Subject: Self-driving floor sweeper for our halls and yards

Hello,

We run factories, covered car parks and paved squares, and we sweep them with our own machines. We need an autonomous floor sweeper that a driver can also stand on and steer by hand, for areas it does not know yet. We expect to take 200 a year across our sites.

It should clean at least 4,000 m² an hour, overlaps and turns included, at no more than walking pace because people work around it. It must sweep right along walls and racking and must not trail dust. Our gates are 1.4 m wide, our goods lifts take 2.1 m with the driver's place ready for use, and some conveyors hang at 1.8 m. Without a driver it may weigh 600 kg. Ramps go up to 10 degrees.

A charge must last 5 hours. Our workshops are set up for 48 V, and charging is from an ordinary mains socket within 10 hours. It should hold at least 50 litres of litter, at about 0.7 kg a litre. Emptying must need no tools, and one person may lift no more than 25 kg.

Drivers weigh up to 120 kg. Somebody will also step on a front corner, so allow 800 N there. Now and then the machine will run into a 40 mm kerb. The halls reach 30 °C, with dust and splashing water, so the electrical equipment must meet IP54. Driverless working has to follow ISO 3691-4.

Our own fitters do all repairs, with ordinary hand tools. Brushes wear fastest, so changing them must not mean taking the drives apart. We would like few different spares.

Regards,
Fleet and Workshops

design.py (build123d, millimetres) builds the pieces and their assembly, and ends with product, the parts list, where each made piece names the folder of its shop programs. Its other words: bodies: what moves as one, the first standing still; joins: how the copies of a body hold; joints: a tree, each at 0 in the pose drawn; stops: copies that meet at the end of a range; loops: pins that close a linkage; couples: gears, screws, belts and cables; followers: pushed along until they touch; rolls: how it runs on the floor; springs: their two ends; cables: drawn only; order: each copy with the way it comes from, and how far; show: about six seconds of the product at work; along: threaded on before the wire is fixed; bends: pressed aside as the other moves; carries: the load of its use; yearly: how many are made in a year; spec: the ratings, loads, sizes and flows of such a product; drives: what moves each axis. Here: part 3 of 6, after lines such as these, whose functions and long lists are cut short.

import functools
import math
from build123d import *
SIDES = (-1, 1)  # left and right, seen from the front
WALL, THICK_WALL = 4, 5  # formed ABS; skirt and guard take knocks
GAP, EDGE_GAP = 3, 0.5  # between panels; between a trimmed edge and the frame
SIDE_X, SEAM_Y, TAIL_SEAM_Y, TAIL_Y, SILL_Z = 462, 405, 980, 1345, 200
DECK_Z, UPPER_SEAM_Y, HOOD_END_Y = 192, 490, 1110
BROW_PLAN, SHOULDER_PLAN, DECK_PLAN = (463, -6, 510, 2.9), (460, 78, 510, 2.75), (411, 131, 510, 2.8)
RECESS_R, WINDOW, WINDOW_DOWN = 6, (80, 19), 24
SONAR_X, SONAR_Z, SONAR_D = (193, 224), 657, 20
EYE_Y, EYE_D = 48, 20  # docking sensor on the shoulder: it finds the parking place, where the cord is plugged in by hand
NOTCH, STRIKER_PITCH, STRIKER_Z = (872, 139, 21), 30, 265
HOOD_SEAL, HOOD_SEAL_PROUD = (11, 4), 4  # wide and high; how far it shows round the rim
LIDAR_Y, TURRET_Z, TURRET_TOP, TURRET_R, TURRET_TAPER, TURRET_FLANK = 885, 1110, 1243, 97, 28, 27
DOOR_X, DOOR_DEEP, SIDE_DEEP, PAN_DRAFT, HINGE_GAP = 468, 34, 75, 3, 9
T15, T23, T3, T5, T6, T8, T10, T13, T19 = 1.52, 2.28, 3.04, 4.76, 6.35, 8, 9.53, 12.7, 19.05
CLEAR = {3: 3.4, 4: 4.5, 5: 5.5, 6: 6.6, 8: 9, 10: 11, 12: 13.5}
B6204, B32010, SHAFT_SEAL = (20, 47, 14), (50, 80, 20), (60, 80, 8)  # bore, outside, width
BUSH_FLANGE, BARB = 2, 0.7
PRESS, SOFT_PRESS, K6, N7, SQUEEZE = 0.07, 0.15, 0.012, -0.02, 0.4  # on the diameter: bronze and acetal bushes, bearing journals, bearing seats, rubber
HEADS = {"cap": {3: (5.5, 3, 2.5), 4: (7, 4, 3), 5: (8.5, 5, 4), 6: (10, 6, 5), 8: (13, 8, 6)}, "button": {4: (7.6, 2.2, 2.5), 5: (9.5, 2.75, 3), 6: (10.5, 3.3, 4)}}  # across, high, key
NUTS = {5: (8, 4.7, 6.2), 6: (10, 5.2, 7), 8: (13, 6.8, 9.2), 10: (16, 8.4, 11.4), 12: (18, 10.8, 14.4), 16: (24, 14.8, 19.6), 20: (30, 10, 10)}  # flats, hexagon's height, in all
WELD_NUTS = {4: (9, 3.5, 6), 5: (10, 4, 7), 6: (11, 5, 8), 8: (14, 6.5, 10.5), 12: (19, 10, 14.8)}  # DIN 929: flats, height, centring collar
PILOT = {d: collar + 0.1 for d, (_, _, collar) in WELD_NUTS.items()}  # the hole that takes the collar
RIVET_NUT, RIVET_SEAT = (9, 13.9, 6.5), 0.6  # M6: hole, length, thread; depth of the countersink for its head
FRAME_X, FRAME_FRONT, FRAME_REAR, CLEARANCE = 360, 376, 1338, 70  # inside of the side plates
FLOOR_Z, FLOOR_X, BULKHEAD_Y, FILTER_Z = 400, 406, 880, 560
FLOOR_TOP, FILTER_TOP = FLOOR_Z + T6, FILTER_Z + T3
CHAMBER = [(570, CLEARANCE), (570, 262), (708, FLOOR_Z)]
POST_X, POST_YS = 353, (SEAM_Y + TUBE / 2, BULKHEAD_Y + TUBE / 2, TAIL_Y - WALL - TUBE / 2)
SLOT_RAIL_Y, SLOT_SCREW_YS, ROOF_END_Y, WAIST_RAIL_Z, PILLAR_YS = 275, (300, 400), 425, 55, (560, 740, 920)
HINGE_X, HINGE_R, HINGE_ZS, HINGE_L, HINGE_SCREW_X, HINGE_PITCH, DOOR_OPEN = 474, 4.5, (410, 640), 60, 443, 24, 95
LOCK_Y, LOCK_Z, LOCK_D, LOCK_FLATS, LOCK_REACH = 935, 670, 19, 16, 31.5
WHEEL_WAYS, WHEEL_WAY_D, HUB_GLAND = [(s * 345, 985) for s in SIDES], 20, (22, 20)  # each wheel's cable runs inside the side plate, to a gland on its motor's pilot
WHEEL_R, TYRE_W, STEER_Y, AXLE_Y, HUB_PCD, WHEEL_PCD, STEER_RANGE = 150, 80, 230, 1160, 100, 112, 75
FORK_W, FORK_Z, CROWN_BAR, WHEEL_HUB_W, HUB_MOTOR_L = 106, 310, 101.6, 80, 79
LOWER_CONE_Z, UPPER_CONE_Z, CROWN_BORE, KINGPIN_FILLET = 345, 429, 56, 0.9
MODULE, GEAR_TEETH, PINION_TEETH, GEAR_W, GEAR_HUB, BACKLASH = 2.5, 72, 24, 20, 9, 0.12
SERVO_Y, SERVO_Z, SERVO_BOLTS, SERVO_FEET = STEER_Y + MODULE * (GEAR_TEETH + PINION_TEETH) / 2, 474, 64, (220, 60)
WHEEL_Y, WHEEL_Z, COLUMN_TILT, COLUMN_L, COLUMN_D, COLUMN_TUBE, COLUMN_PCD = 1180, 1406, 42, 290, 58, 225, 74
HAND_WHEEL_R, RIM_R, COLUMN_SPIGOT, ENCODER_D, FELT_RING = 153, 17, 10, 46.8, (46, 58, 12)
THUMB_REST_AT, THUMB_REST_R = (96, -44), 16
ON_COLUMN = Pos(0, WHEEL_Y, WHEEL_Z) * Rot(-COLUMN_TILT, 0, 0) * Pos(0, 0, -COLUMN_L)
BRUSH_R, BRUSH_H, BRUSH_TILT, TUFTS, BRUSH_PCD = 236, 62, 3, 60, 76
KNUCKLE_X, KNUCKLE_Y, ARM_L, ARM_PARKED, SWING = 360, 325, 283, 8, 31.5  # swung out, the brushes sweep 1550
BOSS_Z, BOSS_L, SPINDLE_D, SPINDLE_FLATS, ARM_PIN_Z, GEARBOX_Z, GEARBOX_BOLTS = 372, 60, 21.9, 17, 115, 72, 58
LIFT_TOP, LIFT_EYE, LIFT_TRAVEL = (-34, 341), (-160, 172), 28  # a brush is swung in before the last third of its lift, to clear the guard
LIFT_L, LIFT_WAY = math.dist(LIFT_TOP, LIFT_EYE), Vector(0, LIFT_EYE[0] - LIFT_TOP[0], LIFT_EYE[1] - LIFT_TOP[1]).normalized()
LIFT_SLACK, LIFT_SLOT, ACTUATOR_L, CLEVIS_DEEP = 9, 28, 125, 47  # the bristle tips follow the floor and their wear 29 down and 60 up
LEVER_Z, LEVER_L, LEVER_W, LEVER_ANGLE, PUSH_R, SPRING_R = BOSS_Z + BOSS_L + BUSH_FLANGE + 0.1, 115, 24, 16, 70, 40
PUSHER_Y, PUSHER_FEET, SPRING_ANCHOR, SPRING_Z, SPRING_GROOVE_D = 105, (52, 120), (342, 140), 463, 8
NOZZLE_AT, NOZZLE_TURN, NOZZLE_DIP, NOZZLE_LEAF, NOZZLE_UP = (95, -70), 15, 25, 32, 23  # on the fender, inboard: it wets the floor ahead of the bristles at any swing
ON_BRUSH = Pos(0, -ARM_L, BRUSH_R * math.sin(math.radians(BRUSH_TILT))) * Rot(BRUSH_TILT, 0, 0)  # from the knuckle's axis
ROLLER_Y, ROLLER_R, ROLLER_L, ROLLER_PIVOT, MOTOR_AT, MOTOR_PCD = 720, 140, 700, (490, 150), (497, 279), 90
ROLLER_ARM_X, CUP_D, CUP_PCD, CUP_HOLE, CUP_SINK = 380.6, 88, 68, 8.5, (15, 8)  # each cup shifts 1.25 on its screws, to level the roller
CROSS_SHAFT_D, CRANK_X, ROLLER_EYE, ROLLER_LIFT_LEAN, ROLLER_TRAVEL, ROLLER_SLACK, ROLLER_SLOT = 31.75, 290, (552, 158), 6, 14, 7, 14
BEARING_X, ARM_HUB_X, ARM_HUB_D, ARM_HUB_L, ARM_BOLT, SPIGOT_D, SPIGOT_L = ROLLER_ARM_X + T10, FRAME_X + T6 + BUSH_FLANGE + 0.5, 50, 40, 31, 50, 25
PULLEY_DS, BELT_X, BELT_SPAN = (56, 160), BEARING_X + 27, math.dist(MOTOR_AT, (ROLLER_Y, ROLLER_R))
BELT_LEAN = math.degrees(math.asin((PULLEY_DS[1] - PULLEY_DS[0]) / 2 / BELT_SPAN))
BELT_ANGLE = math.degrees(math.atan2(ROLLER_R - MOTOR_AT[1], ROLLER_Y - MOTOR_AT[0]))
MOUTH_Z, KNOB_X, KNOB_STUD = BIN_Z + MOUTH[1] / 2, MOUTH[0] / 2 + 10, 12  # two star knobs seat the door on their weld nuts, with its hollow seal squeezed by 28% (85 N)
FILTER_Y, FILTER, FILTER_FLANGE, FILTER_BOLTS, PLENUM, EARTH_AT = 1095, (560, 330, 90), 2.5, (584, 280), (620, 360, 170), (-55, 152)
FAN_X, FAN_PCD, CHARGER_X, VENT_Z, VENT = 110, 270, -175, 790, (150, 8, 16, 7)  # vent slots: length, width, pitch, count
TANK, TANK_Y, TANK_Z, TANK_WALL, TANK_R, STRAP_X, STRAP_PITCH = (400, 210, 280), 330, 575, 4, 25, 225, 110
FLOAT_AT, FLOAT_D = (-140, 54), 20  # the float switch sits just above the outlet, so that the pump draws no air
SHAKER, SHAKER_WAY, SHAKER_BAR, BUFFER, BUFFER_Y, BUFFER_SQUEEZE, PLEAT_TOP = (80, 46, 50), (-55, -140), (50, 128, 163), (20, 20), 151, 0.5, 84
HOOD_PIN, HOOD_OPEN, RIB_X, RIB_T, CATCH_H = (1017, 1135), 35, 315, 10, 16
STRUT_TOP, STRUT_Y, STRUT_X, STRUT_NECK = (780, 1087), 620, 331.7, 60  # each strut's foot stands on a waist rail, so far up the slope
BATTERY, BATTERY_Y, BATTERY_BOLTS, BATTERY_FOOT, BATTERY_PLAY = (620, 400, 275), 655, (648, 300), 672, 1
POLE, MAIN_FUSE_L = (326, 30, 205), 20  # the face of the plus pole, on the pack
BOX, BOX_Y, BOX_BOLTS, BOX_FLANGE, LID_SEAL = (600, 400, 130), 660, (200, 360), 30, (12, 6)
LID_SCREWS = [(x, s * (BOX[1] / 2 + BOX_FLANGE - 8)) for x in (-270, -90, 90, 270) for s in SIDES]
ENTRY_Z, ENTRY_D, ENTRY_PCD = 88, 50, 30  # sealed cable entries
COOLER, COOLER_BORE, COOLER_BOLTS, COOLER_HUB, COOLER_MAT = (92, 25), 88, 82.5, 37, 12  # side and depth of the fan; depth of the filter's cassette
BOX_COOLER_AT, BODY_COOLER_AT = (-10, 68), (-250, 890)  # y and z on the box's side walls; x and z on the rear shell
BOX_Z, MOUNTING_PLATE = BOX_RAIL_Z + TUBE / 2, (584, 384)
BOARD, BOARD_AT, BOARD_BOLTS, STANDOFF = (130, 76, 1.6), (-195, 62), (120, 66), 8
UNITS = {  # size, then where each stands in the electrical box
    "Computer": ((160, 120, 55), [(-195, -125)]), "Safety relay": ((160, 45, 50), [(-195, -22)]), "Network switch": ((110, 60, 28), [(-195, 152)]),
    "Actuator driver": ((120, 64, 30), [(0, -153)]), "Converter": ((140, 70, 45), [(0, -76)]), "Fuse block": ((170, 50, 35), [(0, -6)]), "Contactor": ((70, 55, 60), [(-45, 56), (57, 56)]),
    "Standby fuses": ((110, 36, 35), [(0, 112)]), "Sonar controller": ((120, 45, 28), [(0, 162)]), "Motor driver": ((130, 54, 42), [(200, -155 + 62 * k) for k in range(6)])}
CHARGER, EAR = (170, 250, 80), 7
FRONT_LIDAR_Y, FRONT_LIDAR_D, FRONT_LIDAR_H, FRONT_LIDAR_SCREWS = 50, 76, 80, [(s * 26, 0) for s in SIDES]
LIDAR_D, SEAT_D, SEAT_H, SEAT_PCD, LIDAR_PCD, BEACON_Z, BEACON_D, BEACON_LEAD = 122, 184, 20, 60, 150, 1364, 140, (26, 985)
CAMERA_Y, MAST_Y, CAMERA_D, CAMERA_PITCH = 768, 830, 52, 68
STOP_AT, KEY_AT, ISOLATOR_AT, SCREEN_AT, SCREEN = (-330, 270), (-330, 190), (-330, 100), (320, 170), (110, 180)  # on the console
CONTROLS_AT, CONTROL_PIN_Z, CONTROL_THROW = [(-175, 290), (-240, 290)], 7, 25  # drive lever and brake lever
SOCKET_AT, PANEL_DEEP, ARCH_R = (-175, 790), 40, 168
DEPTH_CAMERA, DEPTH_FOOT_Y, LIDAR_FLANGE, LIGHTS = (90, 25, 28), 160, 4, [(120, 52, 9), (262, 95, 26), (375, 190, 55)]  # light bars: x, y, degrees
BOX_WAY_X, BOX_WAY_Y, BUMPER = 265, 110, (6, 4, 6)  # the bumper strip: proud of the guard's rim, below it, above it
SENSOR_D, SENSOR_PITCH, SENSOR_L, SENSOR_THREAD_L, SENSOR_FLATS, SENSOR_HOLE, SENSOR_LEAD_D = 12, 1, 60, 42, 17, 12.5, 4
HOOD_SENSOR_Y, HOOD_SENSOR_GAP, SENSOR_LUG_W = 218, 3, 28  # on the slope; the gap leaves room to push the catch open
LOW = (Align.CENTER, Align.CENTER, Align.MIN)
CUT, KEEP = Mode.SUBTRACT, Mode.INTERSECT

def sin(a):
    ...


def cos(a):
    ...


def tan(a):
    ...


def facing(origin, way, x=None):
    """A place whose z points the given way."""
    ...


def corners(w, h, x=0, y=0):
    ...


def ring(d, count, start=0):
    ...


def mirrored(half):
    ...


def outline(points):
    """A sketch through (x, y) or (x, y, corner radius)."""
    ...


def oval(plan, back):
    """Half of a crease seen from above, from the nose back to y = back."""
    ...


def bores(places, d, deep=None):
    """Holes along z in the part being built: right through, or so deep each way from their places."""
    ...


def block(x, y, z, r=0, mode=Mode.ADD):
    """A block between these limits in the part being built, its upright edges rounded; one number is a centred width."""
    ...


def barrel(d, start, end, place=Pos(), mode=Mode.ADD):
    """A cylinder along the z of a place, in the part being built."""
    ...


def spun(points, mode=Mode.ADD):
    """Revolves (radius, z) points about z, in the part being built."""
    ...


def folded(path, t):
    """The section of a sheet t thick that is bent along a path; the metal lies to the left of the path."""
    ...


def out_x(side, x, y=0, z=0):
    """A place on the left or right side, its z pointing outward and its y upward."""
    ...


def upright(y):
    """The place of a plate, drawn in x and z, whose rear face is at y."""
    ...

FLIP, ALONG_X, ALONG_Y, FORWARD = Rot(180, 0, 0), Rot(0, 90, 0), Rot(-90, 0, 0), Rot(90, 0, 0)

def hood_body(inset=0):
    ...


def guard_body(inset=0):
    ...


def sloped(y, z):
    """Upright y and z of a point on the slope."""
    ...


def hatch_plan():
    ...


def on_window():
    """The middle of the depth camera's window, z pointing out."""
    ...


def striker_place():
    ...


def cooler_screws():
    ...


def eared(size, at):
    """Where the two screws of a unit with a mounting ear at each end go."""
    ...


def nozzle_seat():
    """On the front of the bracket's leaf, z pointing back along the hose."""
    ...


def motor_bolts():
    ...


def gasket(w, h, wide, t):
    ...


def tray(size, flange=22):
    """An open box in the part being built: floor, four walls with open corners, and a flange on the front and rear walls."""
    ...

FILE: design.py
def striker_path():
    """Down the inside of the hood's nose, then back over the magnetic catch and the safety sensor."""
    top, down = ((striker_place() * Pos(0, v, -WALL - 0.3)).position for v in (9, -10))
    knee = top + (down - top) * ((top.Z - DECK_Z - CATCH_H) / (top.Z - down.Z))
    return [(top.Y, top.Z), (knee.Y, knee.Z), (HOOD_SENSOR_Y + SENSOR_D, knee.Z)]


def make_hood_striker():
    with BuildPart() as striker:
        extrude(Plane.YZ * folded(striker_path(), T15), amount=STRIKER_PITCH / 2 + 8, both=True)
        bores([striker_place() * Pos(s * STRIKER_PITCH / 2, 0) for s in SIDES], CLEAR[5], 10)
    return striker.part


def light_places():
    """Three light bars each side under the slot's roof, on the slope."""
    return [Pos(s * x, y) * Rot(0, 0, s * a) * FLIP for s in SIDES for x, y, a in LIGHTS]


def make_slot_roof():
    half, nose, widest, full = BROW_PLAN
    edge = oval((half - WALL - 3, nose + 22, widest, full), ROOF_END_Y)
    with BuildPart() as roof:
        with BuildSketch():
            with BuildLine():
                front = Spline(*[(-x, y) for x, y in edge[:0:-1]], *edge)
                Line(front @ 1, front @ 0)
            make_face()
            add(hatch_plan(), mode=CUT)
        extrude(amount=T3, dir=(0, 0, 1))
        bores([(s * POST_X, y) for s in SIDES for y in SLOT_SCREW_YS], CLEAR[6])
        bores([(x, FRONT_LIDAR_Y + y) for x, y in FRONT_LIDAR_SCREWS], CLEAR[4])
        bores([(0, FRONT_LIDAR_Y)], 18)
        bores([p.position for p in light_places()], 9)
        bores([(s * 20, DEPTH_FOOT_Y) for s in SIDES], 3)
    return roof.part


def make_depth_camera_bracket():
    top, down = ((on_window() * Pos(0, v, -WALL - DEPTH_CAMERA[2])).position for v in (12, -12))
    knee = top + (down - top) * ((top.Z - T3) / (top.Z - down.Z))
    with BuildPart() as bracket:
        extrude(Plane.YZ * folded([(top.Y, top.Z), (knee.Y, T3), (DEPTH_FOOT_Y + 12, T3)], T3), amount=32, both=True)
        bores([(s * 20, DEPTH_FOOT_Y) for s in SIDES], CLEAR[3], 10)
        bores([on_window() * Pos(s * 22.5, 0) for s in SIDES], CLEAR[4], 60)
    return bracket.part


def make_lidar_seat():
    with BuildPart() as seat:
        spun([(15, 0), (SEAT_D / 2, 0), (SEAT_D / 2, 6), (85, SEAT_H), (37, SEAT_H), (37, SEAT_H - 9), (15, SEAT_H - 9)])
        bores(ring(SEAT_PCD, 3, -90), CLEAR[6])
        bores(ring(LIDAR_PCD, 3, 90), 5)
    return seat.part


def make_beacon_bracket():
    back, high = LIDAR_D / 2 + 1.5, BEACON_Z - T3 - TURRET_TOP - SEAT_H - LIDAR_FLANGE
    with BuildPart() as bracket:
        extrude(Plane.YZ * folded([(-40, high), (back, high), (back, 0), (LIDAR_PCD / 2 + 9, 0)], T3), amount=18, both=True)
        bores([(0, LIDAR_PCD / 2)], CLEAR[5])
        bores([(0, s * 28) for s in SIDES], CLEAR[4])
    return bracket.part


# ---------------------------------------------------------------- Electrical box
def box_ways():
    """Cable entries in the walls, z pointing outward: front, rear, left, right."""
    w, d, _ = BOX
    ends = [facing((k * BOX_WAY_X, s * d / 2, ENTRY_Z), (0, s, 0), (-s, 0, 0)) for s, row in ((-1, SIDES), (1, (-1, 0, 1))) for k in row]
    return ends + [out_x(s, w / 2, BOX_WAY_Y, ENTRY_Z) for s in SIDES]


def box_vents():
    """The fan's place on the left wall and the exit filter's on the right."""
    return [out_x(s, BOX[0] / 2, *BOX_COOLER_AT) for s in SIDES]


def unit_screws():
    return [p for size, places in UNITS.values() for at in places for p in eared(size, at)]


def make_electrical_box():
    with BuildPart() as box:
        tray(BOX, BOX_FLANGE)
        bores(corners(*BOX_BOLTS), CLEAR[6])
        bores(LID_SCREWS, PILOT[5])
        bores(box_ways(), ENTRY_D, 5)
        bores(box_vents(), COOLER_BORE, 5)
        bores([vent * Pos(p) for vent in box_vents() for p in cooler_screws()], CLEAR[4], 5)
    return box.part


def make_mounting_plate():
    """Gives the units their threads and spreads the drivers' heat."""
    with BuildPart() as plate:
        block(*MOUNTING_PLATE, (0, T6), 6)
        bores(corners(*BOX_BOLTS), CLEAR[6])
        bores(unit_screws(), 4)
        bores(corners(*BOARD_BOLTS, *BOARD_AT), 3)
    return plate.part


def make_box_lid():
    """It seats on the box's weld nuts, with its seal squeezed by a third; a lip down each side stiffens it and sheds water."""
    half = BOX[0] / 2 + 8
    with BuildPart() as lid:
        extrude(Plane.XZ * folded([(-half, -14), (-half, 0), (half, 0), (half, -14)], T15), amount=BOX[1] / 2 + BOX_FLANGE + 2, both=True)
        bores(LID_SCREWS, CLEAR[5])
    return lid.part


def make_lid_seal():
    return gasket(BOX[0] - 14, BOX[1] + 4, *LID_SEAL)


def make_output_board():
    with BuildPart() as board:
        block(BOARD[0], BOARD[1], (0, BOARD[2]))
        bores(corners(*BOARD_BOLTS), 3.2)
    return board.part


# ---------------------------------------------------------------- Standard parts
def screw(kind, d, length):
    """ISO 4762 cap, ISO 7380 button or ISO 4017 hexagon head."""
    with BuildPart() as piece:
        if kind == "hex":
            with BuildSketch():
                RegularPolygon(NUTS[d][0] / 2, 6, major_radius=False)
            extrude(amount=0.64 * d)
        else:
            head, high, key = HEADS[kind][d]
            with BuildSketch(Plane.XZ):
                with BuildLine():
                    Polyline((head / 2, 0.15 * high), (head / 2, 0), (0, 0), (0, high), (0.62 * key, high))
                    if kind == "cap":
                        Polyline((0.62 * key, high), (head / 2, high), (head / 2, 0.15 * high))
                    else:
                        RadiusArc((0.62 * key, high), (head / 2, 0.15 * high), 0.6 * head)
                make_face()
            revolve(axis=Axis.Z)
            with BuildSketch(Plane.XY.offset(high)):
                RegularPolygon(key / 2, 6, major_radius=False)
            extrude(amount=-0.55 * high, mode=CUT)
        spun([(0, 0), (d / 2, 0), (d / 2, 0.6 - length), (d / 2 - 0.6, -length), (0, -length)])
    return piece.part


def set_screw(d, length):
    """ISO 4026, flat point."""
    with BuildPart() as piece:
        spun([(0, 0), (d / 2, 0), (d / 2, 0.48 - length), (d / 2 - 0.48, -length), (0, -length)])
        with BuildSketch():
            RegularPolygon(d / 4, 6, major_radius=False)
        extrude(amount=-d / 2, mode=CUT)
    return piece.part


def nut(d):
    flats, high, collar = NUTS[d]
    with BuildPart() as piece:
        with BuildSketch():
            RegularPolygon(flats / 2, 6, major_radius=False)
        extrude(amount=high)
        barrel(0.9 * flats, 0, collar)
        bores([(0, 0)], d)
    return piece.part


def weld_nut(d):
    flats, high, collar = WELD_NUTS[d]
    with BuildPart() as piece:
        with BuildSketch():
            RegularPolygon(flats / 2, 6, major_radius=False)
        extrude(amount=high)
        barrel(collar, -0.6, 0)
        bores([(0, 0)], d)
    return piece.part

def make_rivet_nut():  # the collar that folds out behind the wall is left out
    d, length, thread = RIVET_NUT
    with BuildPart() as piece:
        spun([(3, -length), (d / 2, -length), (d / 2, 0), (4.95, 0.45), (4.95, RIVET_SEAT), (3.6, RIVET_SEAT), (3.6, thread - length), (3, thread - length)])
    return piece.part


def make_shoulder_screw():
    """ISO 7379; the shoulder ends on z = 0."""
    with BuildPart() as piece:
        spun([(0, -11), (3, -11), (3, 0), (3.99, 0), (3.99, ARM_HUB_D), (6.5, ARM_HUB_D), (6.5, ARM_HUB_D + 5.5), (0, ARM_HUB_D + 5.5)])
        with BuildSketch(Plane.XY.offset(ARM_HUB_D + 5.5)):
            RegularPolygon(2, 6, major_radius=False)
        extrude(amount=-3.3, mode=CUT)
    return piece.part


def make_thumb_screw():  # DIN 653 M5 x 12; the knurl is left out
    with BuildPart() as piece:
        spun([(0, -12), (1.9, -12), (2.5, -11.4), (2.5, 0), (10, 0, 0.5), (10, 4, 0.5), (0, 4)])
    return piece.part


def make_rubber_buffer():
    with BuildPart() as buffer:
        barrel(BUFFER[0], 0, BUFFER[1])
        bores([(0, 0, z) for z in (0, BUFFER[1])], 6, 7)
    return buffer.part


def make_earth_stud():
    with BuildPart() as stud:
        spun([(0, 0), (3.25, 0), (3.25, 0.8), (2.5, 0.8), (2.5, 10), (0, 10)])
    return stud.part


RING_TERMINAL_HOLE = 5.3  # hole in the ring
RING_TERMINAL_B = 9.5  # ring's outer diameter
RING_TERMINAL_T = 0.8  # ring thickness
RING_TERMINAL_F = 7.3  # from the stud's axis to the sleeve
RING_TERMINAL_H = 10.5  # sleeve length
RING_TERMINAL_BARREL = 4.0  # barrel's outer diameter; its bore is BARREL - 2 T
RING_TERMINAL_BARRELL = 4.8  # barrel length
RING_TERMINAL_SLEEVE = 4.9  # sleeve diameter before crimping


def make_ring_terminal_terminal():
    with BuildPart() as terminal:
        with BuildSketch():
            Circle(RING_TERMINAL_B / 2)
            with Locations((RING_TERMINAL_F / 2 - 0.1, 0)):
                Rectangle(RING_TERMINAL_F - 0.2, 0.85 * RING_TERMINAL_BARREL)  # the neck, which runs into the barrel
            Circle(RING_TERMINAL_HOLE / 2, mode=Mode.SUBTRACT)
        extrude(amount=RING_TERMINAL_T)
        with BuildSketch(Plane.YZ.offset(RING_TERMINAL_F - 0.8)):
            with Locations((0, RING_TERMINAL_BARREL / 2)):
                Circle(RING_TERMINAL_BARREL / 2)
                Circle(RING_TERMINAL_BARREL / 2 - RING_TERMINAL_T, mode=Mode.SUBTRACT)
        extrude(amount=RING_TERMINAL_BARRELL)
    return terminal.part


def make_ring_terminal_sleeve():
    with BuildPart() as sleeve:
        with BuildSketch(Plane.YZ.offset(RING_TERMINAL_F)):
            with Locations((0, RING_TERMINAL_BARREL / 2)):
                Circle(RING_TERMINAL_SLEEVE / 2)
                Circle(RING_TERMINAL_BARREL / 2 + 0.03, mode=Mode.SUBTRACT)
        extrude(amount=RING_TERMINAL_H)
        fillet(sleeve.edges().filter_by(GeomType.CIRCLE).group_by(Axis.X)[-1].sort_by(SortBy.RADIUS)[-1], 0.2)
    return sleeve.part


def pad(size, r=0):
    with BuildPart() as piece:
        block(size[0], size[1], (0, size[2]), r)
    return piece.part


def barbed(hole, wall, length):
    """The half section of a soft shank that is pushed through a hole and catches behind the wall."""
    r = (hole + SQUEEZE) / 2
    return [(r - 0.6, -length), (r, 2 - length), (r, -wall - 4.5), (r + BARB, -wall - 1), (r, -wall - 1)]


def washer(bore, d, t):
    with BuildPart() as piece:
        barrel(d, 0, t)
        bores([(0, 0)], bore)
    return piece.part


def clip(groove, d, t, mouth):
    with BuildPart() as piece:
        add(washer(groove, d, t))
        block((0, d), mouth, (0, t), mode=CUT)
    return piece.part


def key(w, h, length):
    """DIN 6885 A, standing on x = 0 and lying along z."""
    with BuildPart() as piece:
        with BuildSketch(Plane.YZ), Locations((0, length / 2)):
            SlotOverall(length, w, rotation=90)
        extrude(amount=h)
    return piece.part


def bearing_ring(d, play):
    # From its seat to the track of the balls, which are drawn with the inner ring
    wide = B6204[2]
    with BuildPart() as piece:
        spun([(d / 2, 0), *[(r + play, z) for r, z in ((14.3, 0), (14.3, 3), (20, 5), (20, wide - 5), (14.3, wide - 3), (14.3, wide))], (d / 2, wide)])
    return piece.part


def make_bearing_inner_ring():
    return bearing_ring(B6204[0], 0)


def make_bearing_outer_ring():
    return bearing_ring(B6204[1], 0.03)


TAPER_BORE = 50  # bore
TAPER_OD = 80  # outside diameter
TAPER_T = 20  # width in all, back to back
TAPER_B = 20  # width of the inner ring
TAPER_CW = 15.5  # width of the outer ring
TAPER_RI = 1  # inner ring: corner radius at the back, smallest
TAPER_RO = 1.0  # outer ring: corner radius at the back, smallest
TAPER_ROLLER = 7  # roller diameter, middle
TAPER_N = 24  # rollers
TAPER_ANGLE = 15.5  # outer raceway from the axis
TAPER_LEAN = 14  # roller axis from the shaft's axis
TAPER_APEX = -121  # height where the cones meet
TAPER_S = 134.4  # from there to the roller's middle


def make_taper_outer_ring():
    slope = math.tan(math.radians(TAPER_ANGLE))
    with BuildPart() as ring:
        Cylinder(TAPER_OD / 2, TAPER_CW, align=(Align.CENTER, Align.CENTER, Align.MIN))
        fillet(ring.edges().filter_by(GeomType.CIRCLE).sort_by(Axis.Z)[0], TAPER_RO)
        Cone(0.04 - TAPER_APEX * slope, 0.04 + (TAPER_CW - TAPER_APEX) * slope, TAPER_CW, align=(Align.CENTER, Align.CENTER, Align.MIN), mode=Mode.SUBTRACT)
    return ring.part


def make_taper_inner_ring():
    half = math.radians(TAPER_ANGLE - TAPER_LEAN)  # the roller's own taper
    slope = math.tan(math.radians(TAPER_LEAN) - half)
    long = 0.68 * TAPER_B
    low, high = TAPER_T - 0.87 * TAPER_B, TAPER_T - 0.19 * TAPER_B  # the raceway lies between two ribs
    r_low, r_high = (low - TAPER_APEX) * slope + 0.05, (high - TAPER_APEX) * slope + 0.05
    cage = (TAPER_BORE + TAPER_OD) / 4 + 0.2 * TAPER_ROLLER
    flare = 0.41 * TAPER_B * math.tan(math.radians(TAPER_LEAN))
    with BuildPart() as ring:
        with Locations((0, 0, (low + high) / 2)):
            Cone(cage - flare, cage + flare, 0.82 * TAPER_B)
            Cone(cage - flare - 0.12 * TAPER_ROLLER, cage + flare - 0.12 * TAPER_ROLLER, 0.82 * TAPER_B, mode=Mode.SUBTRACT)
        with Locations(*[Rot(0, 0, 360 * k / TAPER_N) * Pos(0, 0, TAPER_APEX) * Rot(0, TAPER_LEAN, 0) * Pos(0, 0, TAPER_S) for k in range(TAPER_N)]):
            Cone((TAPER_S - long / 2) * math.tan(half), (TAPER_S + long / 2) * math.tan(half), long)
        with BuildSketch(Plane.XZ):
            Polygon((TAPER_BORE / 2, TAPER_T - TAPER_B), (r_low + 0.12 * TAPER_ROLLER, TAPER_T - TAPER_B), (r_low + 0.12 * TAPER_ROLLER, low), (r_low, low), (r_high, high),
                    (r_high + 0.35 * TAPER_ROLLER, high), (r_high + 0.35 * TAPER_ROLLER, TAPER_T), (TAPER_BORE / 2, TAPER_T), align=None)
        revolve(axis=Axis.Z)
        fillet(ring.edges().filter_by(GeomType.CIRCLE).group_by(Axis.Z)[-1].sort_by(SortBy.RADIUS)[0], TAPER_RI)
    return ring.part


CIRCLIP_T = 1.2  # ring thickness
CIRCLIP_LUG = 4  # height of the lugs, across the ring
CIRCLIP_B = 2.6  # ring's width opposite the gap
CIRCLIP_HOLE = 2  # plier holes
CIRCLIP_WIDE = 4  # width of a lug, along the ring
CIRCLIP_GROOVE = 19  # groove diameter
CIRCLIP_GAP = 3.6  # gap between the lugs, fitted


def make_circlip_ring():
    inner = CIRCLIP_GROOVE / 2  # it sits on the groove's floor
    across = CIRCLIP_GAP / 2 + CIRCLIP_WIDE / 2  # from the middle to a plier hole
    with BuildPart() as ring:
        with BuildSketch() as flat:
            with Locations((0, 0.2 * CIRCLIP_B)):
                Circle(inner + 0.8 * CIRCLIP_B)  # off centre: the ring thins towards its lugs
            with Locations((-across, -0.6 * inner), (across, -0.6 * inner)):
                Rectangle(CIRCLIP_WIDE, inner + CIRCLIP_LUG, align=(Align.CENTER, Align.MAX))
            Circle(inner + CIRCLIP_LUG, mode=Mode.INTERSECT)
            Circle(inner, mode=Mode.SUBTRACT)
            Rectangle(CIRCLIP_GAP, inner + 2 * CIRCLIP_LUG, align=(Align.CENTER, Align.MAX), mode=Mode.SUBTRACT)
            fillet(flat.vertices(), 0.15 * CIRCLIP_B)
            down = math.sqrt((inner + CIRCLIP_LUG - CIRCLIP_HOLE) ** 2 - across**2)
            with Locations((-across, -down), (across, -down)):
                Circle(CIRCLIP_HOLE / 2, mode=Mode.SUBTRACT)  # for the pliers
        extrude(amount=CIRCLIP_T)
    return ring.part


def make_shaft_seal():
    lip, rim, wide = SHAFT_SEAL[0] / 2, SHAFT_SEAL[1] / 2, SHAFT_SEAL[2]
    with BuildPart() as seal:
        spun([(lip, 0), (rim, 0), (rim, wide), (rim - 2, wide), (rim - 2, 2), (lip + 2, 2), (lip + 2, wide - 1), (lip, wide - 1)])
    return seal.part


def make_standoff():
    with BuildPart() as standoff:
        with BuildSketch():
            RegularPolygon(2.75, 6, major_radius=False)
        extrude(amount=STANDOFF)
        barrel(3, -5, 0)
        bores([(0, 0, STANDOFF)], 3, 6)
    return standoff.part


def grommet(hole, bore, t):
    with BuildPart() as piece:
        spun([(bore / 2, -t - 2), (hole / 2 + 2, -t - 2), (hole / 2 + 2, -t), (hole / 2, -t), (hole / 2, 0), (hole / 2 + 2, 0), (hole / 2 + 2, 2), (bore / 2, 2)])
    return piece.part


def cable_bush(hole, bore, t):
    """Pushed in from above, flush below."""
    with BuildPart() as piece:
        spun([(bore / 2, -t), ((hole + SQUEEZE) / 2, -t), ((hole + SQUEEZE) / 2, 0), (hole / 2 + 2, 0), (hole / 2 + 2, 2), (bore / 2, 2)])
    return piece.part


# ---------------------------------------------------------------- Bought drives and wheels
def tyre(inside, start):
    spun([(inside, start), (WHEEL_R, start, 16), *[p for z in (26, 49) for p in ((WHEEL_R, start + z), (WHEEL_R - 4, start + z + 1), (WHEEL_R - 4, start + z + 4), (WHEEL_R, start + z + 5))],
          (WHEEL_R, start + TYRE_W, 16), (inside, start + TYRE_W)])


def make_front_wheel():
    half, (_, od, wide) = WHEEL_HUB_W / 2, B6204
    with BuildPart() as wheel:
        tyre(100, -TYRE_W / 2)
        barrel(204, -4, 4)
        barrel(64, -half, half)
        bores([(0, 0)], 41)
        bores([(0, 0, s * half) for s in SIDES], od + N7, wide)
    return wheel.part


def make_rear_wheel():
    with BuildPart() as wheel:
        tyre(100, 16)
        barrel(204, HUB_MOTOR_L, HUB_MOTOR_L + 5)
        bores([(0, 0)], 70.2)
        bores(ring(WHEEL_PCD, 5), CLEAR[10])
    return wheel.part


def make_hub_motor_stator():
    with BuildPart() as stator:
        spun([(0, -5), (20, -5), (20, 0), (64, 0), (64, 15), (30, 15), (30, 26), (82, 26), (82, 58), (0, 58)])
        barrel(HUB_GLAND[0], -HUB_GLAND[1], 0)
        bores(ring(HUB_PCD, 4, 45), 10, 15)
    return stator.part


def make_hub_motor_rotor():
    with BuildPart() as rotor:
        spun([(30.05, 18), (94, 18, 5), (94, HUB_MOTOR_L, 5), (35, HUB_MOTOR_L), (35, HUB_MOTOR_L + 9, 3), (0, HUB_MOTOR_L + 9), (0, 58.2), (82.5, 58.2), (82.5, 25.8), (30.05, 25.8)])
        bores([(*p, HUB_MOTOR_L) for p in ring(WHEEL_PCD, 5)], 10, 18)
    return rotor.part


def worm_case(side, high, pilot, bolts, motor, length, shaft, hand=1):
    """A worm gearbox on z = 0, its motor along +y; hand is the side in x on which the worm lies."""
    worm = Pos(hand * (side / 2 + 4), 0, motor / 2 + 1) * ALONG_Y
    with BuildPart() as case:
        block(side, side, (0, high), 12)
        barrel(pilot, -3, 0)
        barrel(high - 8, -side / 2, side / 2, worm)
        barrel(motor, side / 2 - 1, side / 2 + length, worm)
        barrel(shaft + 6.1, -3, high - 6, mode=CUT)
        barrel(side - 20, 15.8, high - 13.8, mode=CUT)
        bores(corners(bolts, bolts), 6, 14)
    return case.part


def worm_output(side, high, shaft, shoulder, end, key_w, key_top):
    with BuildPart() as output:
        barrel(shaft + 6, -shoulder, high - 7)
        barrel(side - 22, 16, high - 14)
        barrel(shaft, -end, 0)
        block((0, key_top), key_w, (2 - end, -shoulder - 2))
        bores([(0, 0, -end)], 6, 18)
    return output.part


def make_steering_servo():
    return worm_case(88, 66, 45, SERVO_BOLTS, 70, 140, 19)


def make_steering_servo_shaft():
    return worm_output(88, 66, 19, SERVO_Z - UPPER_CONE_Z - GEAR_HUB - GEAR_W, SERVO_Z - UPPER_CONE_Z - GEAR_HUB - 0.5, 6, 12)


def brush_gearmotor(side):
    """Its motor lies inboard, behind the fender."""
    return worm_case(78, 50, 36, GEARBOX_BOLTS, 60, 110, 16, -side)


def make_brush_gearmotor_shaft():
    return worm_output(78, 50, 16, GEARBOX_Z - BRUSH_H, GEARBOX_Z - BRUSH_H + 29.5, 5, 10)


def make_roller_motor():
    with BuildPart() as motor:
        barrel(110, -200, 0)
        chamfer(motor.edges().sort_by(Axis.Z)[0], 8)
        bores(ring(114, 18), 10)
        barrel(19.1, -190, 0, mode=CUT)
        barrel(57, -160.2, -29.8, mode=CUT)
        bores(motor_bolts(), 8, 18)
    return motor.part


def make_roller_motor_rotor():
    end = BELT_X - ROLLER_ARM_X + 7.5
    with BuildPart() as rotor:
        barrel(19, -188, end)
        barrel(56, -160, -30)
        barrel(24, 1, end - 23.5)
        block((0, 12), 6, (end - 21, end - 2))
        bores([(0, 0, end)], 6, 18)
    return rotor.part


def pulley(d, hub, bore):
    """SPZ groove, its middle on z = 0; d is the pitch diameter."""
    with BuildPart() as piece:
        spun([(bore / 2, -hub), (14, -hub), (14, -8), (d / 2 + 2, -8), (d / 2 + 2, -4.85), (d / 2 - 9, -1.3), (d / 2 - 9, 1.3), (d / 2 + 2, 4.85), (d / 2 + 2, 8), (bore / 2, 8)])
        block((0, bore / 2 + 2.8), 6, (-hub, 8), mode=CUT)
    return piece.part


def make_motor_pulley():
    return pulley(PULLEY_DS[0], 16, 19)


def make_roller_pulley():
    return pulley(PULLEY_DS[1], BELT_X - BEARING_X - B6204[2], B6204[0])


def make_belt():
    span, lean = BELT_SPAN, BELT_LEAN
    section = outline([(2, -4.85), (2, 4.85), (-6, 2.27), (-6, -2.27)])
    with BuildPart() as belt:
        for x, d, start, wrap in ((0, PULLEY_DS[0], 90 + lean, 180 - 2 * lean), (span, PULLEY_DS[1], -90 - lean, 180 + 2 * lean)):
            at = Pos(x, 0) * Rot(0, 0, start) * Pos(d / 2, 0) * FORWARD
            revolve(at * section, Axis((x, 0, 0), (0, 0, 1)), wrap)
            extrude(at * section, amount=span * cos(lean), dir=Plane(at).z_dir)
    return belt.part


def actuator_case():
    """Gearbox, tube and motor of a linear actuator, along z from its rear pin."""
    block(36, (-17, 55), (20, 46), 8)
    barrel(33, 20, ACTUATOR_L)
    barrel(36, 20, 92, Pos(0, 37))
    barrel(20.1, 30, ACTUATOR_L, mode=CUT)


def make_lift_actuator():
    with BuildPart() as case:
        actuator_case()
        barrel(20, -12.5, 12.5, ALONG_X)
        block(25, 20, (0, 20))
        bores([ALONG_X], 10.1)
    return case.part


def make_lift_actuator_rod():
    with BuildPart() as rod:
        barrel(20, 70, LIFT_L - CLEVIS_DEEP)
        block(23, 20, (LIFT_L - CLEVIS_DEEP - 5, LIFT_L))
        barrel(20, -11.5, 11.5, Pos(0, 0, LIFT_L) * ALONG_X)
        block(10.2, 30, (LIFT_L - CLEVIS_DEEP, LIFT_L + 12), mode=CUT)
        bores([Pos(0, 0, LIFT_L) * ALONG_X], 10.1)
    return rod.part


def make_swing_actuator():
    low = LEVER_Z + T13 / 2 - FLOOR_TOP
    with BuildPart() as case:
        actuator_case()
        block(30, (-low + 1, -12), (20, ACTUATOR_L))
        block(PUSHER_FEET[0] + 16, (-low, 5 - low), (17, 153))
        bores([Pos(x, 0, z) * ALONG_Y for x, z in corners(*PUSHER_FEET, 0, 85)], CLEAR[6])
    return case.part


def pusher_tip(angle):
    """The y of the middle of the push rod's round tip when the lever stands at this angle."""
    return KNUCKLE_Y + PUSH_R * tan(angle) - (LEVER_W / 2 + 10) / cos(angle)


def make_swing_actuator_rod():
    tip = pusher_tip(LEVER_ANGLE) - PUSHER_Y
    with BuildPart() as rod:
        spun([(0, 75), (10, 75), (10, tip + 10, 9.95), (0, tip + 10)])
    return rod.part


def make_side_brush():  # the bristles are drawn as one fluted cone
    def star(r, deep, z):
        return Wire.make_polygon([((r - deep * (k % 2)) * cos(180 * k / TUFTS), (r - deep * (k % 2)) * sin(180 * k / TUFTS), z) for k in range(2 * TUFTS)])
    with BuildPart() as brush:
        add(Solid.make_loft([star(BRUSH_R, 7, 0), star(BRUSH_R * 0.28, 7 * 0.28, BRUSH_H - 2)], ruled=True))
        barrel(120, BRUSH_H - 5, BRUSH_H)
        spun([(0, 0), (BRUSH_R - 55, 0), (55, BRUSH_H - 22), (0, BRUSH_H - 22)], CUT)
        barrel(98.6, BRUSH_H - 10, BRUSH_H, mode=CUT)
        bores([(0, 0)], 36)
        bores(ring(BRUSH_PCD, 3), CLEAR[8])
    return brush.part


def make_roller_brush():  # each row of bristles is drawn as one vane
    with BuildPart() as roller:
        with BuildSketch():
            Circle(45)
            with PolarLocations(0, 8):
                Polygon((40, -6), (ROLLER_R, -16), (ROLLER_R, 16), (40, 6), align=None)
            Circle(ROLLER_R, mode=KEEP)
            Circle(SPIGOT_D / 2, mode=CUT)
        extrude(amount=ROLLER_L / 2, both=True)
        with Locations(*[(0, 0, s * ROLLER_L / 2) for s in SIDES]):
            Box(72, 8.3, 40, mode=CUT)
    return roller.part


def make_hand_wheel():
    hub = COLUMN_TUBE + 10 - COLUMN_L
    with BuildPart() as wheel:
        spun([(50, hub + 30), (HAND_WHEEL_R, -7), (HAND_WHEEL_R, 9), (50, hub + 48)])
        with BuildSketch() as spokes:
            Circle(HAND_WHEEL_R - 2)
            for window in (mirrored([(42, -52, 22), (100, -176)]), mirrored([(22, 60, 12), (50, 172)]), *[[(s * 190, -96), (s * 190, 142), (s * 56, 70, 20), (s * 66, -20, 30)] for s in SIDES]):
                with BuildSketch(mode=CUT) as opening:
                    add(outline(window))
                    Circle(HAND_WHEEL_R - RIM_R + 4, mode=KEEP)
                    fillet([v for edge in opening.edges().filter_by(GeomType.LINE) for v in edge.vertices() if math.hypot(v.X, v.Y) > HAND_WHEEL_R - RIM_R], 14)
            with Locations(*[(s * THUMB_REST_AT[0], THUMB_REST_AT[1]) for s in SIDES]):
                Circle(THUMB_REST_R)
        extrude(spokes.sketch, amount=60, both=True, mode=KEEP)
        spun([(0, hub), (34, hub, 6), (66, hub + 26, 8), (62, hub + 56, 10), (0, hub + 56)])
        for r, middle, arc in ((RIM_R - 2, 0, 360), (RIM_R, 0, 104), (RIM_R, 180, 104), (RIM_R, 270, 20)):  # rim, two grips, the knob's clamp
            section = outline([(HAND_WHEEL_R + a * r, b * r, r - 1) for a, b in ((-1, -1), (1, -1), (1, 1), (-1, 1))])
            revolve(Rot(0, 0, middle - arc / 2) * (Plane.XZ * section), Axis.Z, arc)
        barrel(22, 0, RIM_R + 3, Pos(0, -HAND_WHEEL_R))
        bores([(0, -HAND_WHEEL_R, RIM_R + 3)], 8, 18)
        bores([(0, 0)], 16)
        block((0, 10.3), 5, (hub, 10), mode=CUT)
        barrel(40, hub + 30, 10, mode=CUT)
        barrel(41.2, hub + 46, hub + 50, mode=CUT)  # the cap's bead catches here
    return wheel.part


def make_spinner_knob():
    with BuildPart() as knob:
        spun([(0, -14), (4, -14), (4, 0), (11, 0), (11, 3), (29, 3, 16), (29, 44, 24), (0, 44)])
    return knob.part


def make_hub_cap():
    with BuildPart() as cap:
        spun([(0, 3), (23, 3, 2.5), (23, 0), (19.9, 0), (19.9, -6), (20.4, -6), (19.6, -9), (18.7, -9), (18.7, 0), (0, 0)])
    return cap.part


def make_wheel_encoder():
    with BuildPart() as encoder:
        spun([(0, -16), (26, -16), (26, 0), (ENCODER_D / 2, 0), (ENCODER_D / 2, 10), (16, 10), (16, 6), (0, 6)])
    return encoder.part


def make_encoder_magnet():
    with BuildPart() as magnet:
        barrel(10, 0, 3)
    return magnet.part


def make_fan_housing():
    with BuildPart() as fan:
        barrel(FAN_PCD + 20, 0, 4)
        barrel(240, 0, 112)
        block(156, (0, TAIL_Y - WALL - 3 - FILTER_Y), (0, 112))
        barrel(100, 112, 175)
        barrel(234, 4, 109, mode=CUT)
        block(150, (0, TAIL_Y), (4, 109), mode=CUT)
        for x in range(-66, 67, 11):  # finger guard
            block((x - 1, x + 1), (TAIL_Y - FILTER_Y - 15, TAIL_Y - FILTER_Y - 11), (0, 112))
        barrel(110, 0, 4, mode=CUT)
        barrel(12.1, 109, 168, mode=CUT)
        barrel(51, 119.8, 160.2, mode=CUT)
        bores(ring(FAN_PCD, 4, 45), CLEAR[5], 5)
    return fan.part


def make_fan_impeller():
    with BuildPart() as impeller:
        barrel(200, 96, 100)
        with Locations((0, 0, 54)), PolarLocations(76, 9):
            Box(48, 2, 88, rotation=(0, 0, 35))
        barrel(12, 96, 166)
        barrel(50, 120, 160)
    return impeller.part


def make_filter():
    w, d, h = FILTER
    with BuildPart() as panel:
        block(w + 40, d + 36, (0, FILTER_FLANGE), 6)  # flange and gasket as one
        block(w, d, (0, h))
        block(w - 36, d - 36, (0, h), mode=CUT)
        pleats = [(-d / 2 + 14 + (d - 28) * k / 24, 6 if k % 2 else PLEAT_TOP - 16) for k in range(25)]
        extrude(Plane.YZ * outline(pleats + [(y, z + 16) for y, z in pleats[::-1]]), amount=w / 2 - 16, both=True)
        bores(corners(*FILTER_BOLTS), CLEAR[5])
    return panel.part


# ---------------------------------------------------------------- Bought fittings
def leaf_holes(side):
    """About the pin; those of the door's leaf are square to the door's drafted return."""
    return [Pos(HINGE_SCREW_X - HINGE_X, side * 8.3, s * HINGE_PITCH / 2) * Rot(0, 0, PAN_DRAFT * (side > 0)) * Rot(90 * side, 0, 0) for s in SIDES]


def hinge_leaf(side, spans):
    """About the pin; the leaf points to -x and has two tapped holes."""
    reach = HINGE_X - HINGE_SCREW_X
    block((-reach - 9, -HINGE_R - 0.3), (0.4, 3.7) if side > 0 else (-HINGE_GAP / 2, -0.4), HINGE_L)
    for span in spans:
        barrel(2 * HINGE_R, *span)
        block((-HINGE_R - 1, 0), tuple(sorted((side * 0.4, side * 3.7))), span)
    bores(leaf_holes(side), 4)


def make_hinge_frame_leaf():
    with BuildPart() as leaf:
        hinge_leaf(-1, ((-HINGE_L / 2, -12), (12, HINGE_L / 2)))
        barrel(4, -13, 13)
        extrude(outline([(0, 0), *[((HINGE_R - 0.1) * cos(a), (HINGE_R - 0.1) * sin(a)) for a in (0, 40)]]).moved(Pos(0, 0, 3)), amount=10)  # stop
    return leaf.part


def make_hinge_door_leaf():
    reach = HINGE_X - HINGE_SCREW_X
    face = lambda x: (x, HINGE_GAP / 2 + 1 + (x + HINGE_X - DOOR_X) * tan(PAN_DRAFT))
    with BuildPart() as leaf:
        extrude(outline([(-reach - 9, 3), (-14, 3), face(-14), face(-reach - 9)]), amount=HINGE_L / 2, both=True)
        hinge_leaf(1, ((-11.9, 11.9),))
        bores([(0, 0)], 4.1)
        extrude(outline([(0, 0), *[((HINGE_R + 1) * cos(a), (HINGE_R + 1) * sin(a)) for a in (0, 20, 45, 70, 95, 115, 40 + DOOR_OPEN)]]).moved(Pos(0, 0, 2.8)), amount=10, mode=CUT)
    return leaf.part


def make_lock_barrel():
    with BuildPart() as body:
        barrel(LOCK_D, 0.2 - LOCK_REACH, 0)
        block(LOCK_D + 1, LOCK_FLATS, (-LOCK_REACH, 0), mode=KEEP)
        spun([(0, 3), (12, 3, 2), (12, 0), (0, 0)])
        bores([(0, 0)], 13.1)
    return body.part


def make_star_knob():
    with BuildPart() as knob:
        with BuildSketch(Plane.XY.offset(24)) as star:
            Circle(20)
            with PolarLocations(22.5, 7):
                Circle(6, mode=CUT)
            fillet(star.vertices(), 2.5)
        extrude(amount=12)
        spun([(0, -KNOB_STUD), (3.3, -KNOB_STUD), (4, 0.7 - KNOB_STUD), (4, 0), (9, 0), (9, 24), (0, 24)])
    return knob.part


def make_lock_tongue():
    with BuildPart() as tongue:
        barrel(13, -LOCK_REACH - 1, 3)
        block(2, 8, (-6, 3), mode=CUT)
        block((-9, 45), 18, (-LOCK_REACH - 4, -LOCK_REACH), 6)
    return tongue.part


def panel_nut(d, flats):
    with BuildPart() as piece:
        with BuildSketch():
            RegularPolygon(flats / 2, 6, major_radius=False)
            Circle(d / 2, mode=CUT)
        extrude(amount=-4)
    return piece.part


def strut_length(angle=0):
    y, z = STRUT_TOP[0] - HOOD_PIN[0], STRUT_TOP[1] - HOOD_PIN[1]
    return math.dist(sloped(STRUT_Y, WAIST_RAIL_Z), (HOOD_PIN[0] + y * cos(angle) + z * sin(angle), HOOD_PIN[1] - y * sin(angle) + z * cos(angle)))


def make_strut_tube():
    top, stroke = strut_length(), strut_length(HOOD_OPEN) - strut_length()
    end = top - STRUT_NECK
    with BuildPart() as case:
        barrel(15, end - 26 - stroke, end)
        block(13, 10, (end - 1, top))
        barrel(18, -6.5, 6.5, Pos(0, 0, top) * ALONG_X)
        bores([Pos(0, 0, top) * ALONG_X], 10.1)
        barrel(6.1, 0, end - 6, mode=CUT)
        barrel(12.1, end - 16 - stroke, end - 6, mode=CUT)
    return case.part


def make_strut_rod():
    end = strut_length() - STRUT_NECK
    with BuildPart() as rod:
        barrel(6, 0, end - 10)
        barrel(12, end - 16, end - 10)
        barrel(18, -8.4, 8.4, ALONG_X)
        bores([ALONG_X], 10.1)
    return rod.part


def make_pedal_catch():
    with BuildPart() as body:
        barrel(12, -T6 - WELD_NUTS[12][1], 0)
        with BuildSketch():
            RegularPolygon(8.5, 6, major_radius=False)
        extrude(amount=22)
        bores([(0, 0)], 6.1)
        barrel(9.1, 3, 14, mode=CUT)
    return body.part


def make_pedal_catch_pin():
    with BuildPart() as plunger:
        barrel(6, -T6 - WELD_NUTS[12][1] - 7, 24)
        barrel(9, 3, 6)
        spun([(0, 22), (7, 22), (7, 30), (12.5, 33), (12.5, 40, 3), (0, 40)])
    return plunger.part


def make_magnetic_catch():
    with BuildPart() as catch:
        block(40, 16, (0, CATCH_H), 3)
    return catch.part


def make_filler_cap():
    with BuildPart() as cap:
        spun([(0, 4), (19, 4), (19, -12), *barbed(45, TANK_WALL, 12), ((45 + SQUEEZE) / 2, 0), (30, 0), (30, 8, 4), (0, 8)])
        bores([(0, 0)], 1.5)
    return cap.part


def make_tank_outlet():
    with BuildPart() as fitting:
        spun([(2.5, -24), *barbed(12, TANK_WALL, 24), ((12 + SQUEEZE) / 2, 0), (10, 0), (10, 5), (4, 5), (4, 20), (2.5, 20)])
    return fitting.part


def make_float_switch():  # the float is drawn level, as it goes in
    with BuildPart() as switch:
        spun([(0, -50), (7.5, -50), (7.5, -20), (4, -20), (4, -14), *barbed(FLOAT_D, TANK_WALL, 14), ((FLOAT_D + SQUEEZE) / 2, 0), (14, 0), (14, 5), (5, 5), (5, 16), (0, 16)])
    return switch.part


def make_nozzle():
    with BuildPart() as nozzle:
        spun([(0.15, -12), (4, -12), (7, -8), (7, 0), (3, 0), (3, 8), (2.3, 8), (2.3, 20), (1.25, 20), (1.25, -11), (0.15, -11)])
    return nozzle.part


# ---------------------------------------------------------------- Bought electrics
def unit(size, fins=0):
    """A cased unit with a mounting ear at each end and a keyed socket on top."""
    w, d, h = size
    with BuildPart() as case:
        block(w, d, (0, h - 8), 4)
        block(w + 4 * EAR, min(d - 8, 40), (0, 3), 3)
        for k in range(fins):
            x = w * (k + 1) / (fins + 1) - w / 2
            block((x - 2.5, x + 2.5), d, (h - 15, h), mode=CUT)
        block(w - 24, 16, (h - 16, h), 2)
        bores(eared(size, (0, 0)), CLEAR[4])
    return case.part


def round_unit(size):
    """A small motor or coil lying on a foot with two ears."""
    w, d, h = size
    with BuildPart() as case:
        block(w + 4 * EAR, d - 12, (0, 3), 3)
        block(w - 10, d - 16, (0, h - d / 2))
        barrel(d, -w / 2, w / 2, Pos(0, 0, h - d / 2) * ALONG_X)
        bores(eared(size, (0, 0)), CLEAR[4])
    return case.part


def filter_frame(deep):  # the mat behind the grille is left out
    """A square duct with a grille at its outer end and four threaded inserts in its foot."""
    block(COOLER[0], COOLER[0], (0, deep), 4)
    barrel(COOLER_BORE, 0, deep - 2, mode=CUT)
    with Locations((0, 0, deep - 2)), GridLocations(0, 7, 1, 11):
        Box(COOLER_BORE - 12, 5, 2, align=LOW, mode=CUT)
    bores(cooler_screws(), 4, 9)


def make_cooling_fan():
    with BuildPart() as frame:
        filter_frame(COOLER[1] + COOLER_MAT)
        with PolarLocations(0, 2, angular_range=180):
            Box(COOLER_BORE + 1, 4, 3, align=LOW)
        barrel(COOLER_HUB, 0, 3)
        barrel(8, 3, 18)
        barrel(12, 15, 18)
    return frame.part


def make_cooling_fan_rotor():
    with BuildPart() as rotor:
        barrel(COOLER_HUB, 3.2, COOLER[1] - 1)
        with Locations((0, 0, 14)), PolarLocations(COOLER_HUB / 2 + 10, 7):
            Box(27, 22, 1.2, rotation=(40, 0, 0))
        barrel(8.1, 3, 18, mode=CUT)
        barrel(12.2, 14.8, 18.2, mode=CUT)
    return rotor.part


def make_exit_filter():
    with BuildPart() as frame:
        filter_frame(COOLER_MAT)
    return frame.part


def make_battery():
    w, d, h = BATTERY
    with BuildPart() as pack:
        block(w, d, (0, h - 20), 8)
        block(w + 6, d + 6, (h - 20, h), 10)
        block(BATTERY_FOOT, d - 40, (0, 5), 6)
        for s in SIDES:  # a handle at each end
            block(tuple(sorted((s * w / 2, s * BATTERY_FOOT / 2))), 140, (120, 135))
            block(tuple(sorted((s * w / 2, s * (BATTERY_FOOT / 2 - 6)))), 120, (120, 135), mode=CUT)
        for y in (-POLE[1], POLE[1]):
            barrel(24, -16, 0, Pos(POLE[0], y, POLE[2]) * ALONG_X)
        bores([Pos(POLE) * ALONG_X], 8, 14)
        bores(corners(*BATTERY_BOLTS), CLEAR[8], 6)
    return pack.part


def make_main_fuse():
    with BuildPart() as fuse:
        block(26, 30, (0, MAIN_FUSE_L), 4)
        barrel(8, -12, 0)
    return fuse.part


def make_top_lidar():
    r = LIDAR_D / 2
    with BuildPart() as lidar:
        spun([(0, 0), (83, 0), (83, LIDAR_FLANGE), (r, LIDAR_FLANGE), (r, 16), (r - 2, 16), (r - 2, 72), (r + 2, 72), (BEACON_D / 2, 80, 10), (BEACON_D / 2, 95, 4), (0, 95)])
        block(44, (r, BEACON_D), (72, 95), mode=CUT)  # the beacon's bracket passes the cap here
        bores(ring(LIDAR_PCD, 3, 90), CLEAR[5])
    return lidar.part


def make_beacon():
    with BuildPart() as beacon:
        spun([(0, 0), (BEACON_D / 2, 0, 5), (BEACON_D / 2, 25, 9), (0, 25)])
        bores([(0, s * 28) for s in SIDES], 4, 10)
    return beacon.part


def make_camera():
    r, length = CAMERA_D / 2, MAST_Y - CAMERA_Y
    with BuildPart() as camera:
        spun([(0, 0), (r, 0), (r, length, 2), (r - 5, length), (r - 7, length - 5), (12, length - 5), (11, length - 1), (7, length - 1), (6, length - 3), (0, length - 2)])
        block(CAMERA_PITCH + 12, 20, (0, 3), 4)
        bores([(s * CAMERA_PITCH / 2, 0) for s in SIDES], CLEAR[4])
    return camera.part


def make_front_lidar():
    r = FRONT_LIDAR_D / 2
    with BuildPart() as lidar:
        spun([(0, 0), (r, 0), (r, 10), (r - 1, 11), (r - 3, 30), (r - 1, 31), (r - 1, FRONT_LIDAR_H, 4), (0, FRONT_LIDAR_H)])
        bores(FRONT_LIDAR_SCREWS, 4, 9)
    return lidar.part


def make_depth_camera():
    w, h, d = DEPTH_CAMERA
    with BuildPart() as camera:
        block(w - 4, h, (-WALL - d, -WALL - 1), 6)
        block(WINDOW[0] - 1, WINDOW[1] - 1, (-WALL - 1, -1), 3)
        bores([(s * 22.5, 0, -WALL - d) for s in SIDES], 4, 9)
    return camera.part


def make_sonar():
    r = (SONAR_D + SQUEEZE) / 2
    with BuildPart() as sonar:
        spun([(0, -20), *barbed(SONAR_D, WALL, 20), (r, 0.1), (r + 2.5, 0.1), (r + 2.5, 2.6, 1.5), (r - 2, 2.6), (r - 2, 1.4), (0, 1.4)])
    return sonar.part


def make_docking_sensor():
    with BuildPart() as sensor:
        spun([(0, -16), *barbed(EYE_D, WALL, 16), ((EYE_D + SQUEEZE) / 2, 0.1), (21, 0.1), (15, 20, 2), (0, 20)])
    return sensor.part


def make_safety_sensor():
    """Its face lies on z = 0 and looks up."""
    with BuildPart() as sensor:
        barrel(SENSOR_D, -SENSOR_THREAD_L, 0)
        barrel(SENSOR_D - 2, -SENSOR_L, -SENSOR_THREAD_L)
        chamfer(sensor.edges().sort_by(Axis.Z)[-1], 0.6)
    return sensor.part


def make_light_bar():
    with BuildPart() as bar:
        block(120, 12, (0, 6), 2)
    return bar.part


def rim_points(body, z, inset, start):
    """Points round the front of a body at height z, so far inside it; start is the share of the rim that is left out at each end."""
    rim = body.split(Plane.XY.offset(z)).faces().sort_by(Axis.Z)[0].edges().sort_by(SortBy.LENGTH)[-1]
    inward = inset if (rim @ 0).X < 0 else -inset
    return [rim @ t + Vector(-(rim % t).Y, (rim % t).X) * inward - Vector(0, 0, z) for t in (start + (1 - 2 * start) * k / 40 for k in range(41))]


def rim_strip(body, z, insets, start):
    """A strip that follows such a rim between two insets."""
    edges = [rim_points(body, z, inset, start) for inset in insets]
    with BuildSketch() as strip:
        with BuildLine():
            inner, outer = Spline(*edges[0]), Spline(*edges[1])
            for end in (0, 1):
                Line(inner @ end, outer @ end)
        make_face()
    return strip.sketch


def make_bumper_strip():
    """Wraps the guard's rim, so that a knock presses it against the lip and does not shear its glue."""
    proud, below, above = BUMPER
    land, nose = (rim_strip(guard_body(), 0, (inset, -proud), 0.02) for inset in (THICK_WALL, THICK_WALL - 1))
    with BuildPart() as edge:  # its switching chamber is drawn solid
        extrude(nose, amount=above, dir=(0, 0, 1))
        add(guard_body(), mode=CUT)
        extrude(land, amount=below, dir=(0, 0, -1))
    return edge.part


def make_hood_seal():  # the hollow profile is drawn solid
    plan = rim_strip(hood_body(), DECK_Z + GAP, (HOOD_SEAL[0] - HOOD_SEAL_PROUD, -HOOD_SEAL_PROUD), 0.265)
    with BuildPart() as seal:
        extrude(plan, amount=HOOD_SEAL[1], dir=(0, 0, 1))
    return seal.part


def panel_part(thread, head):
    """A panel-mounted control: head is its half section above the panel."""
    spun([(0, -PANEL_DEEP), (thread / 2, -PANEL_DEEP), (thread / 2, 0), *head])


def make_stop_button():
    with BuildPart() as button:
        panel_part(22, [(15, 0), (15, 10), (9, 10), (9, 18), (20, 18), (20, 30, 8), (0, 30)])
    return button.part


def make_key_switch():
    with BuildPart() as switch:
        panel_part(22, [(15, 0), (14, 9), (0, 9)])
        block(3, 20, (9, 22), 1)
    return switch.part


def make_isolator():
    with BuildPart() as switch:
        panel_part(22, [(26, 0), (24, 4), (0, 4)])
        block(10, 44, (4, 14), 4)
    return switch.part

def make_control_lever_base():
    with BuildPart() as base:
        panel_part(22, [(17, 0), (17, 6), (13, 14, 3), (0, 14)])
        barrel(10.1, -8.1, 8.1, Pos(0, 0, CONTROL_PIN_Z) * ALONG_X, CUT)
        gate = [(3 / cos(CONTROL_THROW) + rise * tan(CONTROL_THROW), CONTROL_PIN_Z + rise) for rise in (0, 8)]
        extrude(Plane.YZ * outline(mirrored(gate)), amount=3.1, both=True, mode=CUT)
    return base.part


def make_control_lever():
    with BuildPart() as lever:
        barrel(10, -8, 8, Pos(0, 0, CONTROL_PIN_Z) * ALONG_X)
        spun([(0, CONTROL_PIN_Z), (3, CONTROL_PIN_Z), (3, 40), (11, 46, 5), (11, 66, 9), (0, 66)])
    return lever.part


def make_charge_socket():
    with BuildPart() as socket:
        panel_part(32, [(24, 0), (24, 12, 3), (0, 12)])
    return socket.part


def make_screen():
    with BuildPart() as screen:
        block(SCREEN[0] + 16, SCREEN[1] + 16, (0, 4), 10)
        block(SCREEN[0] - 14, SCREEN[1] - 22, (3, 4), 2, CUT)
        block(SCREEN[0] - 1, SCREEN[1] - 1, (-30, 0), 8)
    return screen.part


# ---------------------------------------------------------------- Where things stand
HERE = Pos()
ON_STEER, ON_SERVO = Pos(0, STEER_Y), Pos(0, SERVO_Y, SERVO_Z) * Rot(0, 0, 90)
ON_PINION = ON_SERVO * Rot(0, 0, 180 / PINION_TEETH)
FRONT_AXLE = Pos(0, STEER_Y, WHEEL_R) * ALONG_X
CONES = [ON_STEER * Pos(0, 0, LOWER_CONE_Z + B32010[2]) * FLIP, ON_STEER * Pos(0, 0, UPPER_CONE_Z - B32010[2])]
GEAR_TOP = UPPER_CONE_Z + GEAR_HUB + GEAR_W
HUBS = [out_x(s, FRAME_X + T6, AXLE_Y, WHEEL_R) for s in SIDES]
KNUCKLES = [Pos(s * KNUCKLE_X, KNUCKLE_Y) * Rot(0, 0, s * ARM_PARKED) for s in SIDES]
BRUSHES = [k * ON_BRUSH for k in KNUCKLES]
NOZZLE_BRACKETS = [brush * Pos(-s * NOZZLE_AT[0], NOZZLE_AT[1], GEARBOX_Z) * Rot(0, 0, -s * NOZZLE_TURN) for s, brush in zip(SIDES, BRUSHES)]
NOZZLES = [p * nozzle_seat() for p in NOZZLE_BRACKETS]
LIFTS = [*[k * facing((0, *LIFT_TOP), LIFT_WAY) for k in KNUCKLES], Pos(-CRANK_X, *ROLLER_EYE) * Rot(ROLLER_LIFT_LEAN, 0, 0) * Pos(0, 0, LIFT_L) * FLIP]
ARM_PIVOTS = [k * Pos(0, 0, ARM_PIN_Z) for k in KNUCKLES]
LEVERS = [Pos(-KNUCKLE_X, KNUCKLE_Y, LEVER_Z + T13) * Rot(0, 0, LEVER_ANGLE) * FLIP, Pos(KNUCKLE_X, KNUCKLE_Y, LEVER_Z) * Rot(0, 0, 180 - LEVER_ANGLE)]
PUSHERS = [facing((s * (KNUCKLE_X - PUSH_R), PUSHER_Y, LEVER_Z + T13 / 2), (0, 1, 0), (-1, 0, 0)) for s in SIDES]
ROLLER_ENDS = [out_x(s, 0, ROLLER_Y, ROLLER_R) for s in SIDES]
ROLLER_PIVOTS = [out_x(s, 0, *ROLLER_PIVOT) for s in SIDES]
ON_MOTOR = out_x(1, ROLLER_ARM_X, *MOTOR_AT) * Rot(0, 0, BELT_ANGLE)
ON_BELT = out_x(1, BELT_X, *MOTOR_AT) * Rot(0, 0, BELT_ANGLE)
BEARINGS = [FRONT_AXLE * Pos(0, 0, -WHEEL_HUB_W / 2), FRONT_AXLE * Pos(0, 0, WHEEL_HUB_W / 2 - B6204[2]), *[p * Pos(0, 0, BEARING_X) for p in ROLLER_ENDS],
            ON_COLUMN * Pos(0, 0, 16 - COLUMN_SPIGOT), ON_COLUMN * Pos(0, 0, COLUMN_TUBE - B6204[2])]
FLAPS = [upright(CHAMBER[0][0]), facing((0, BULKHEAD_Y, 0), (0, 1, 0), (-1, 0, 0))]
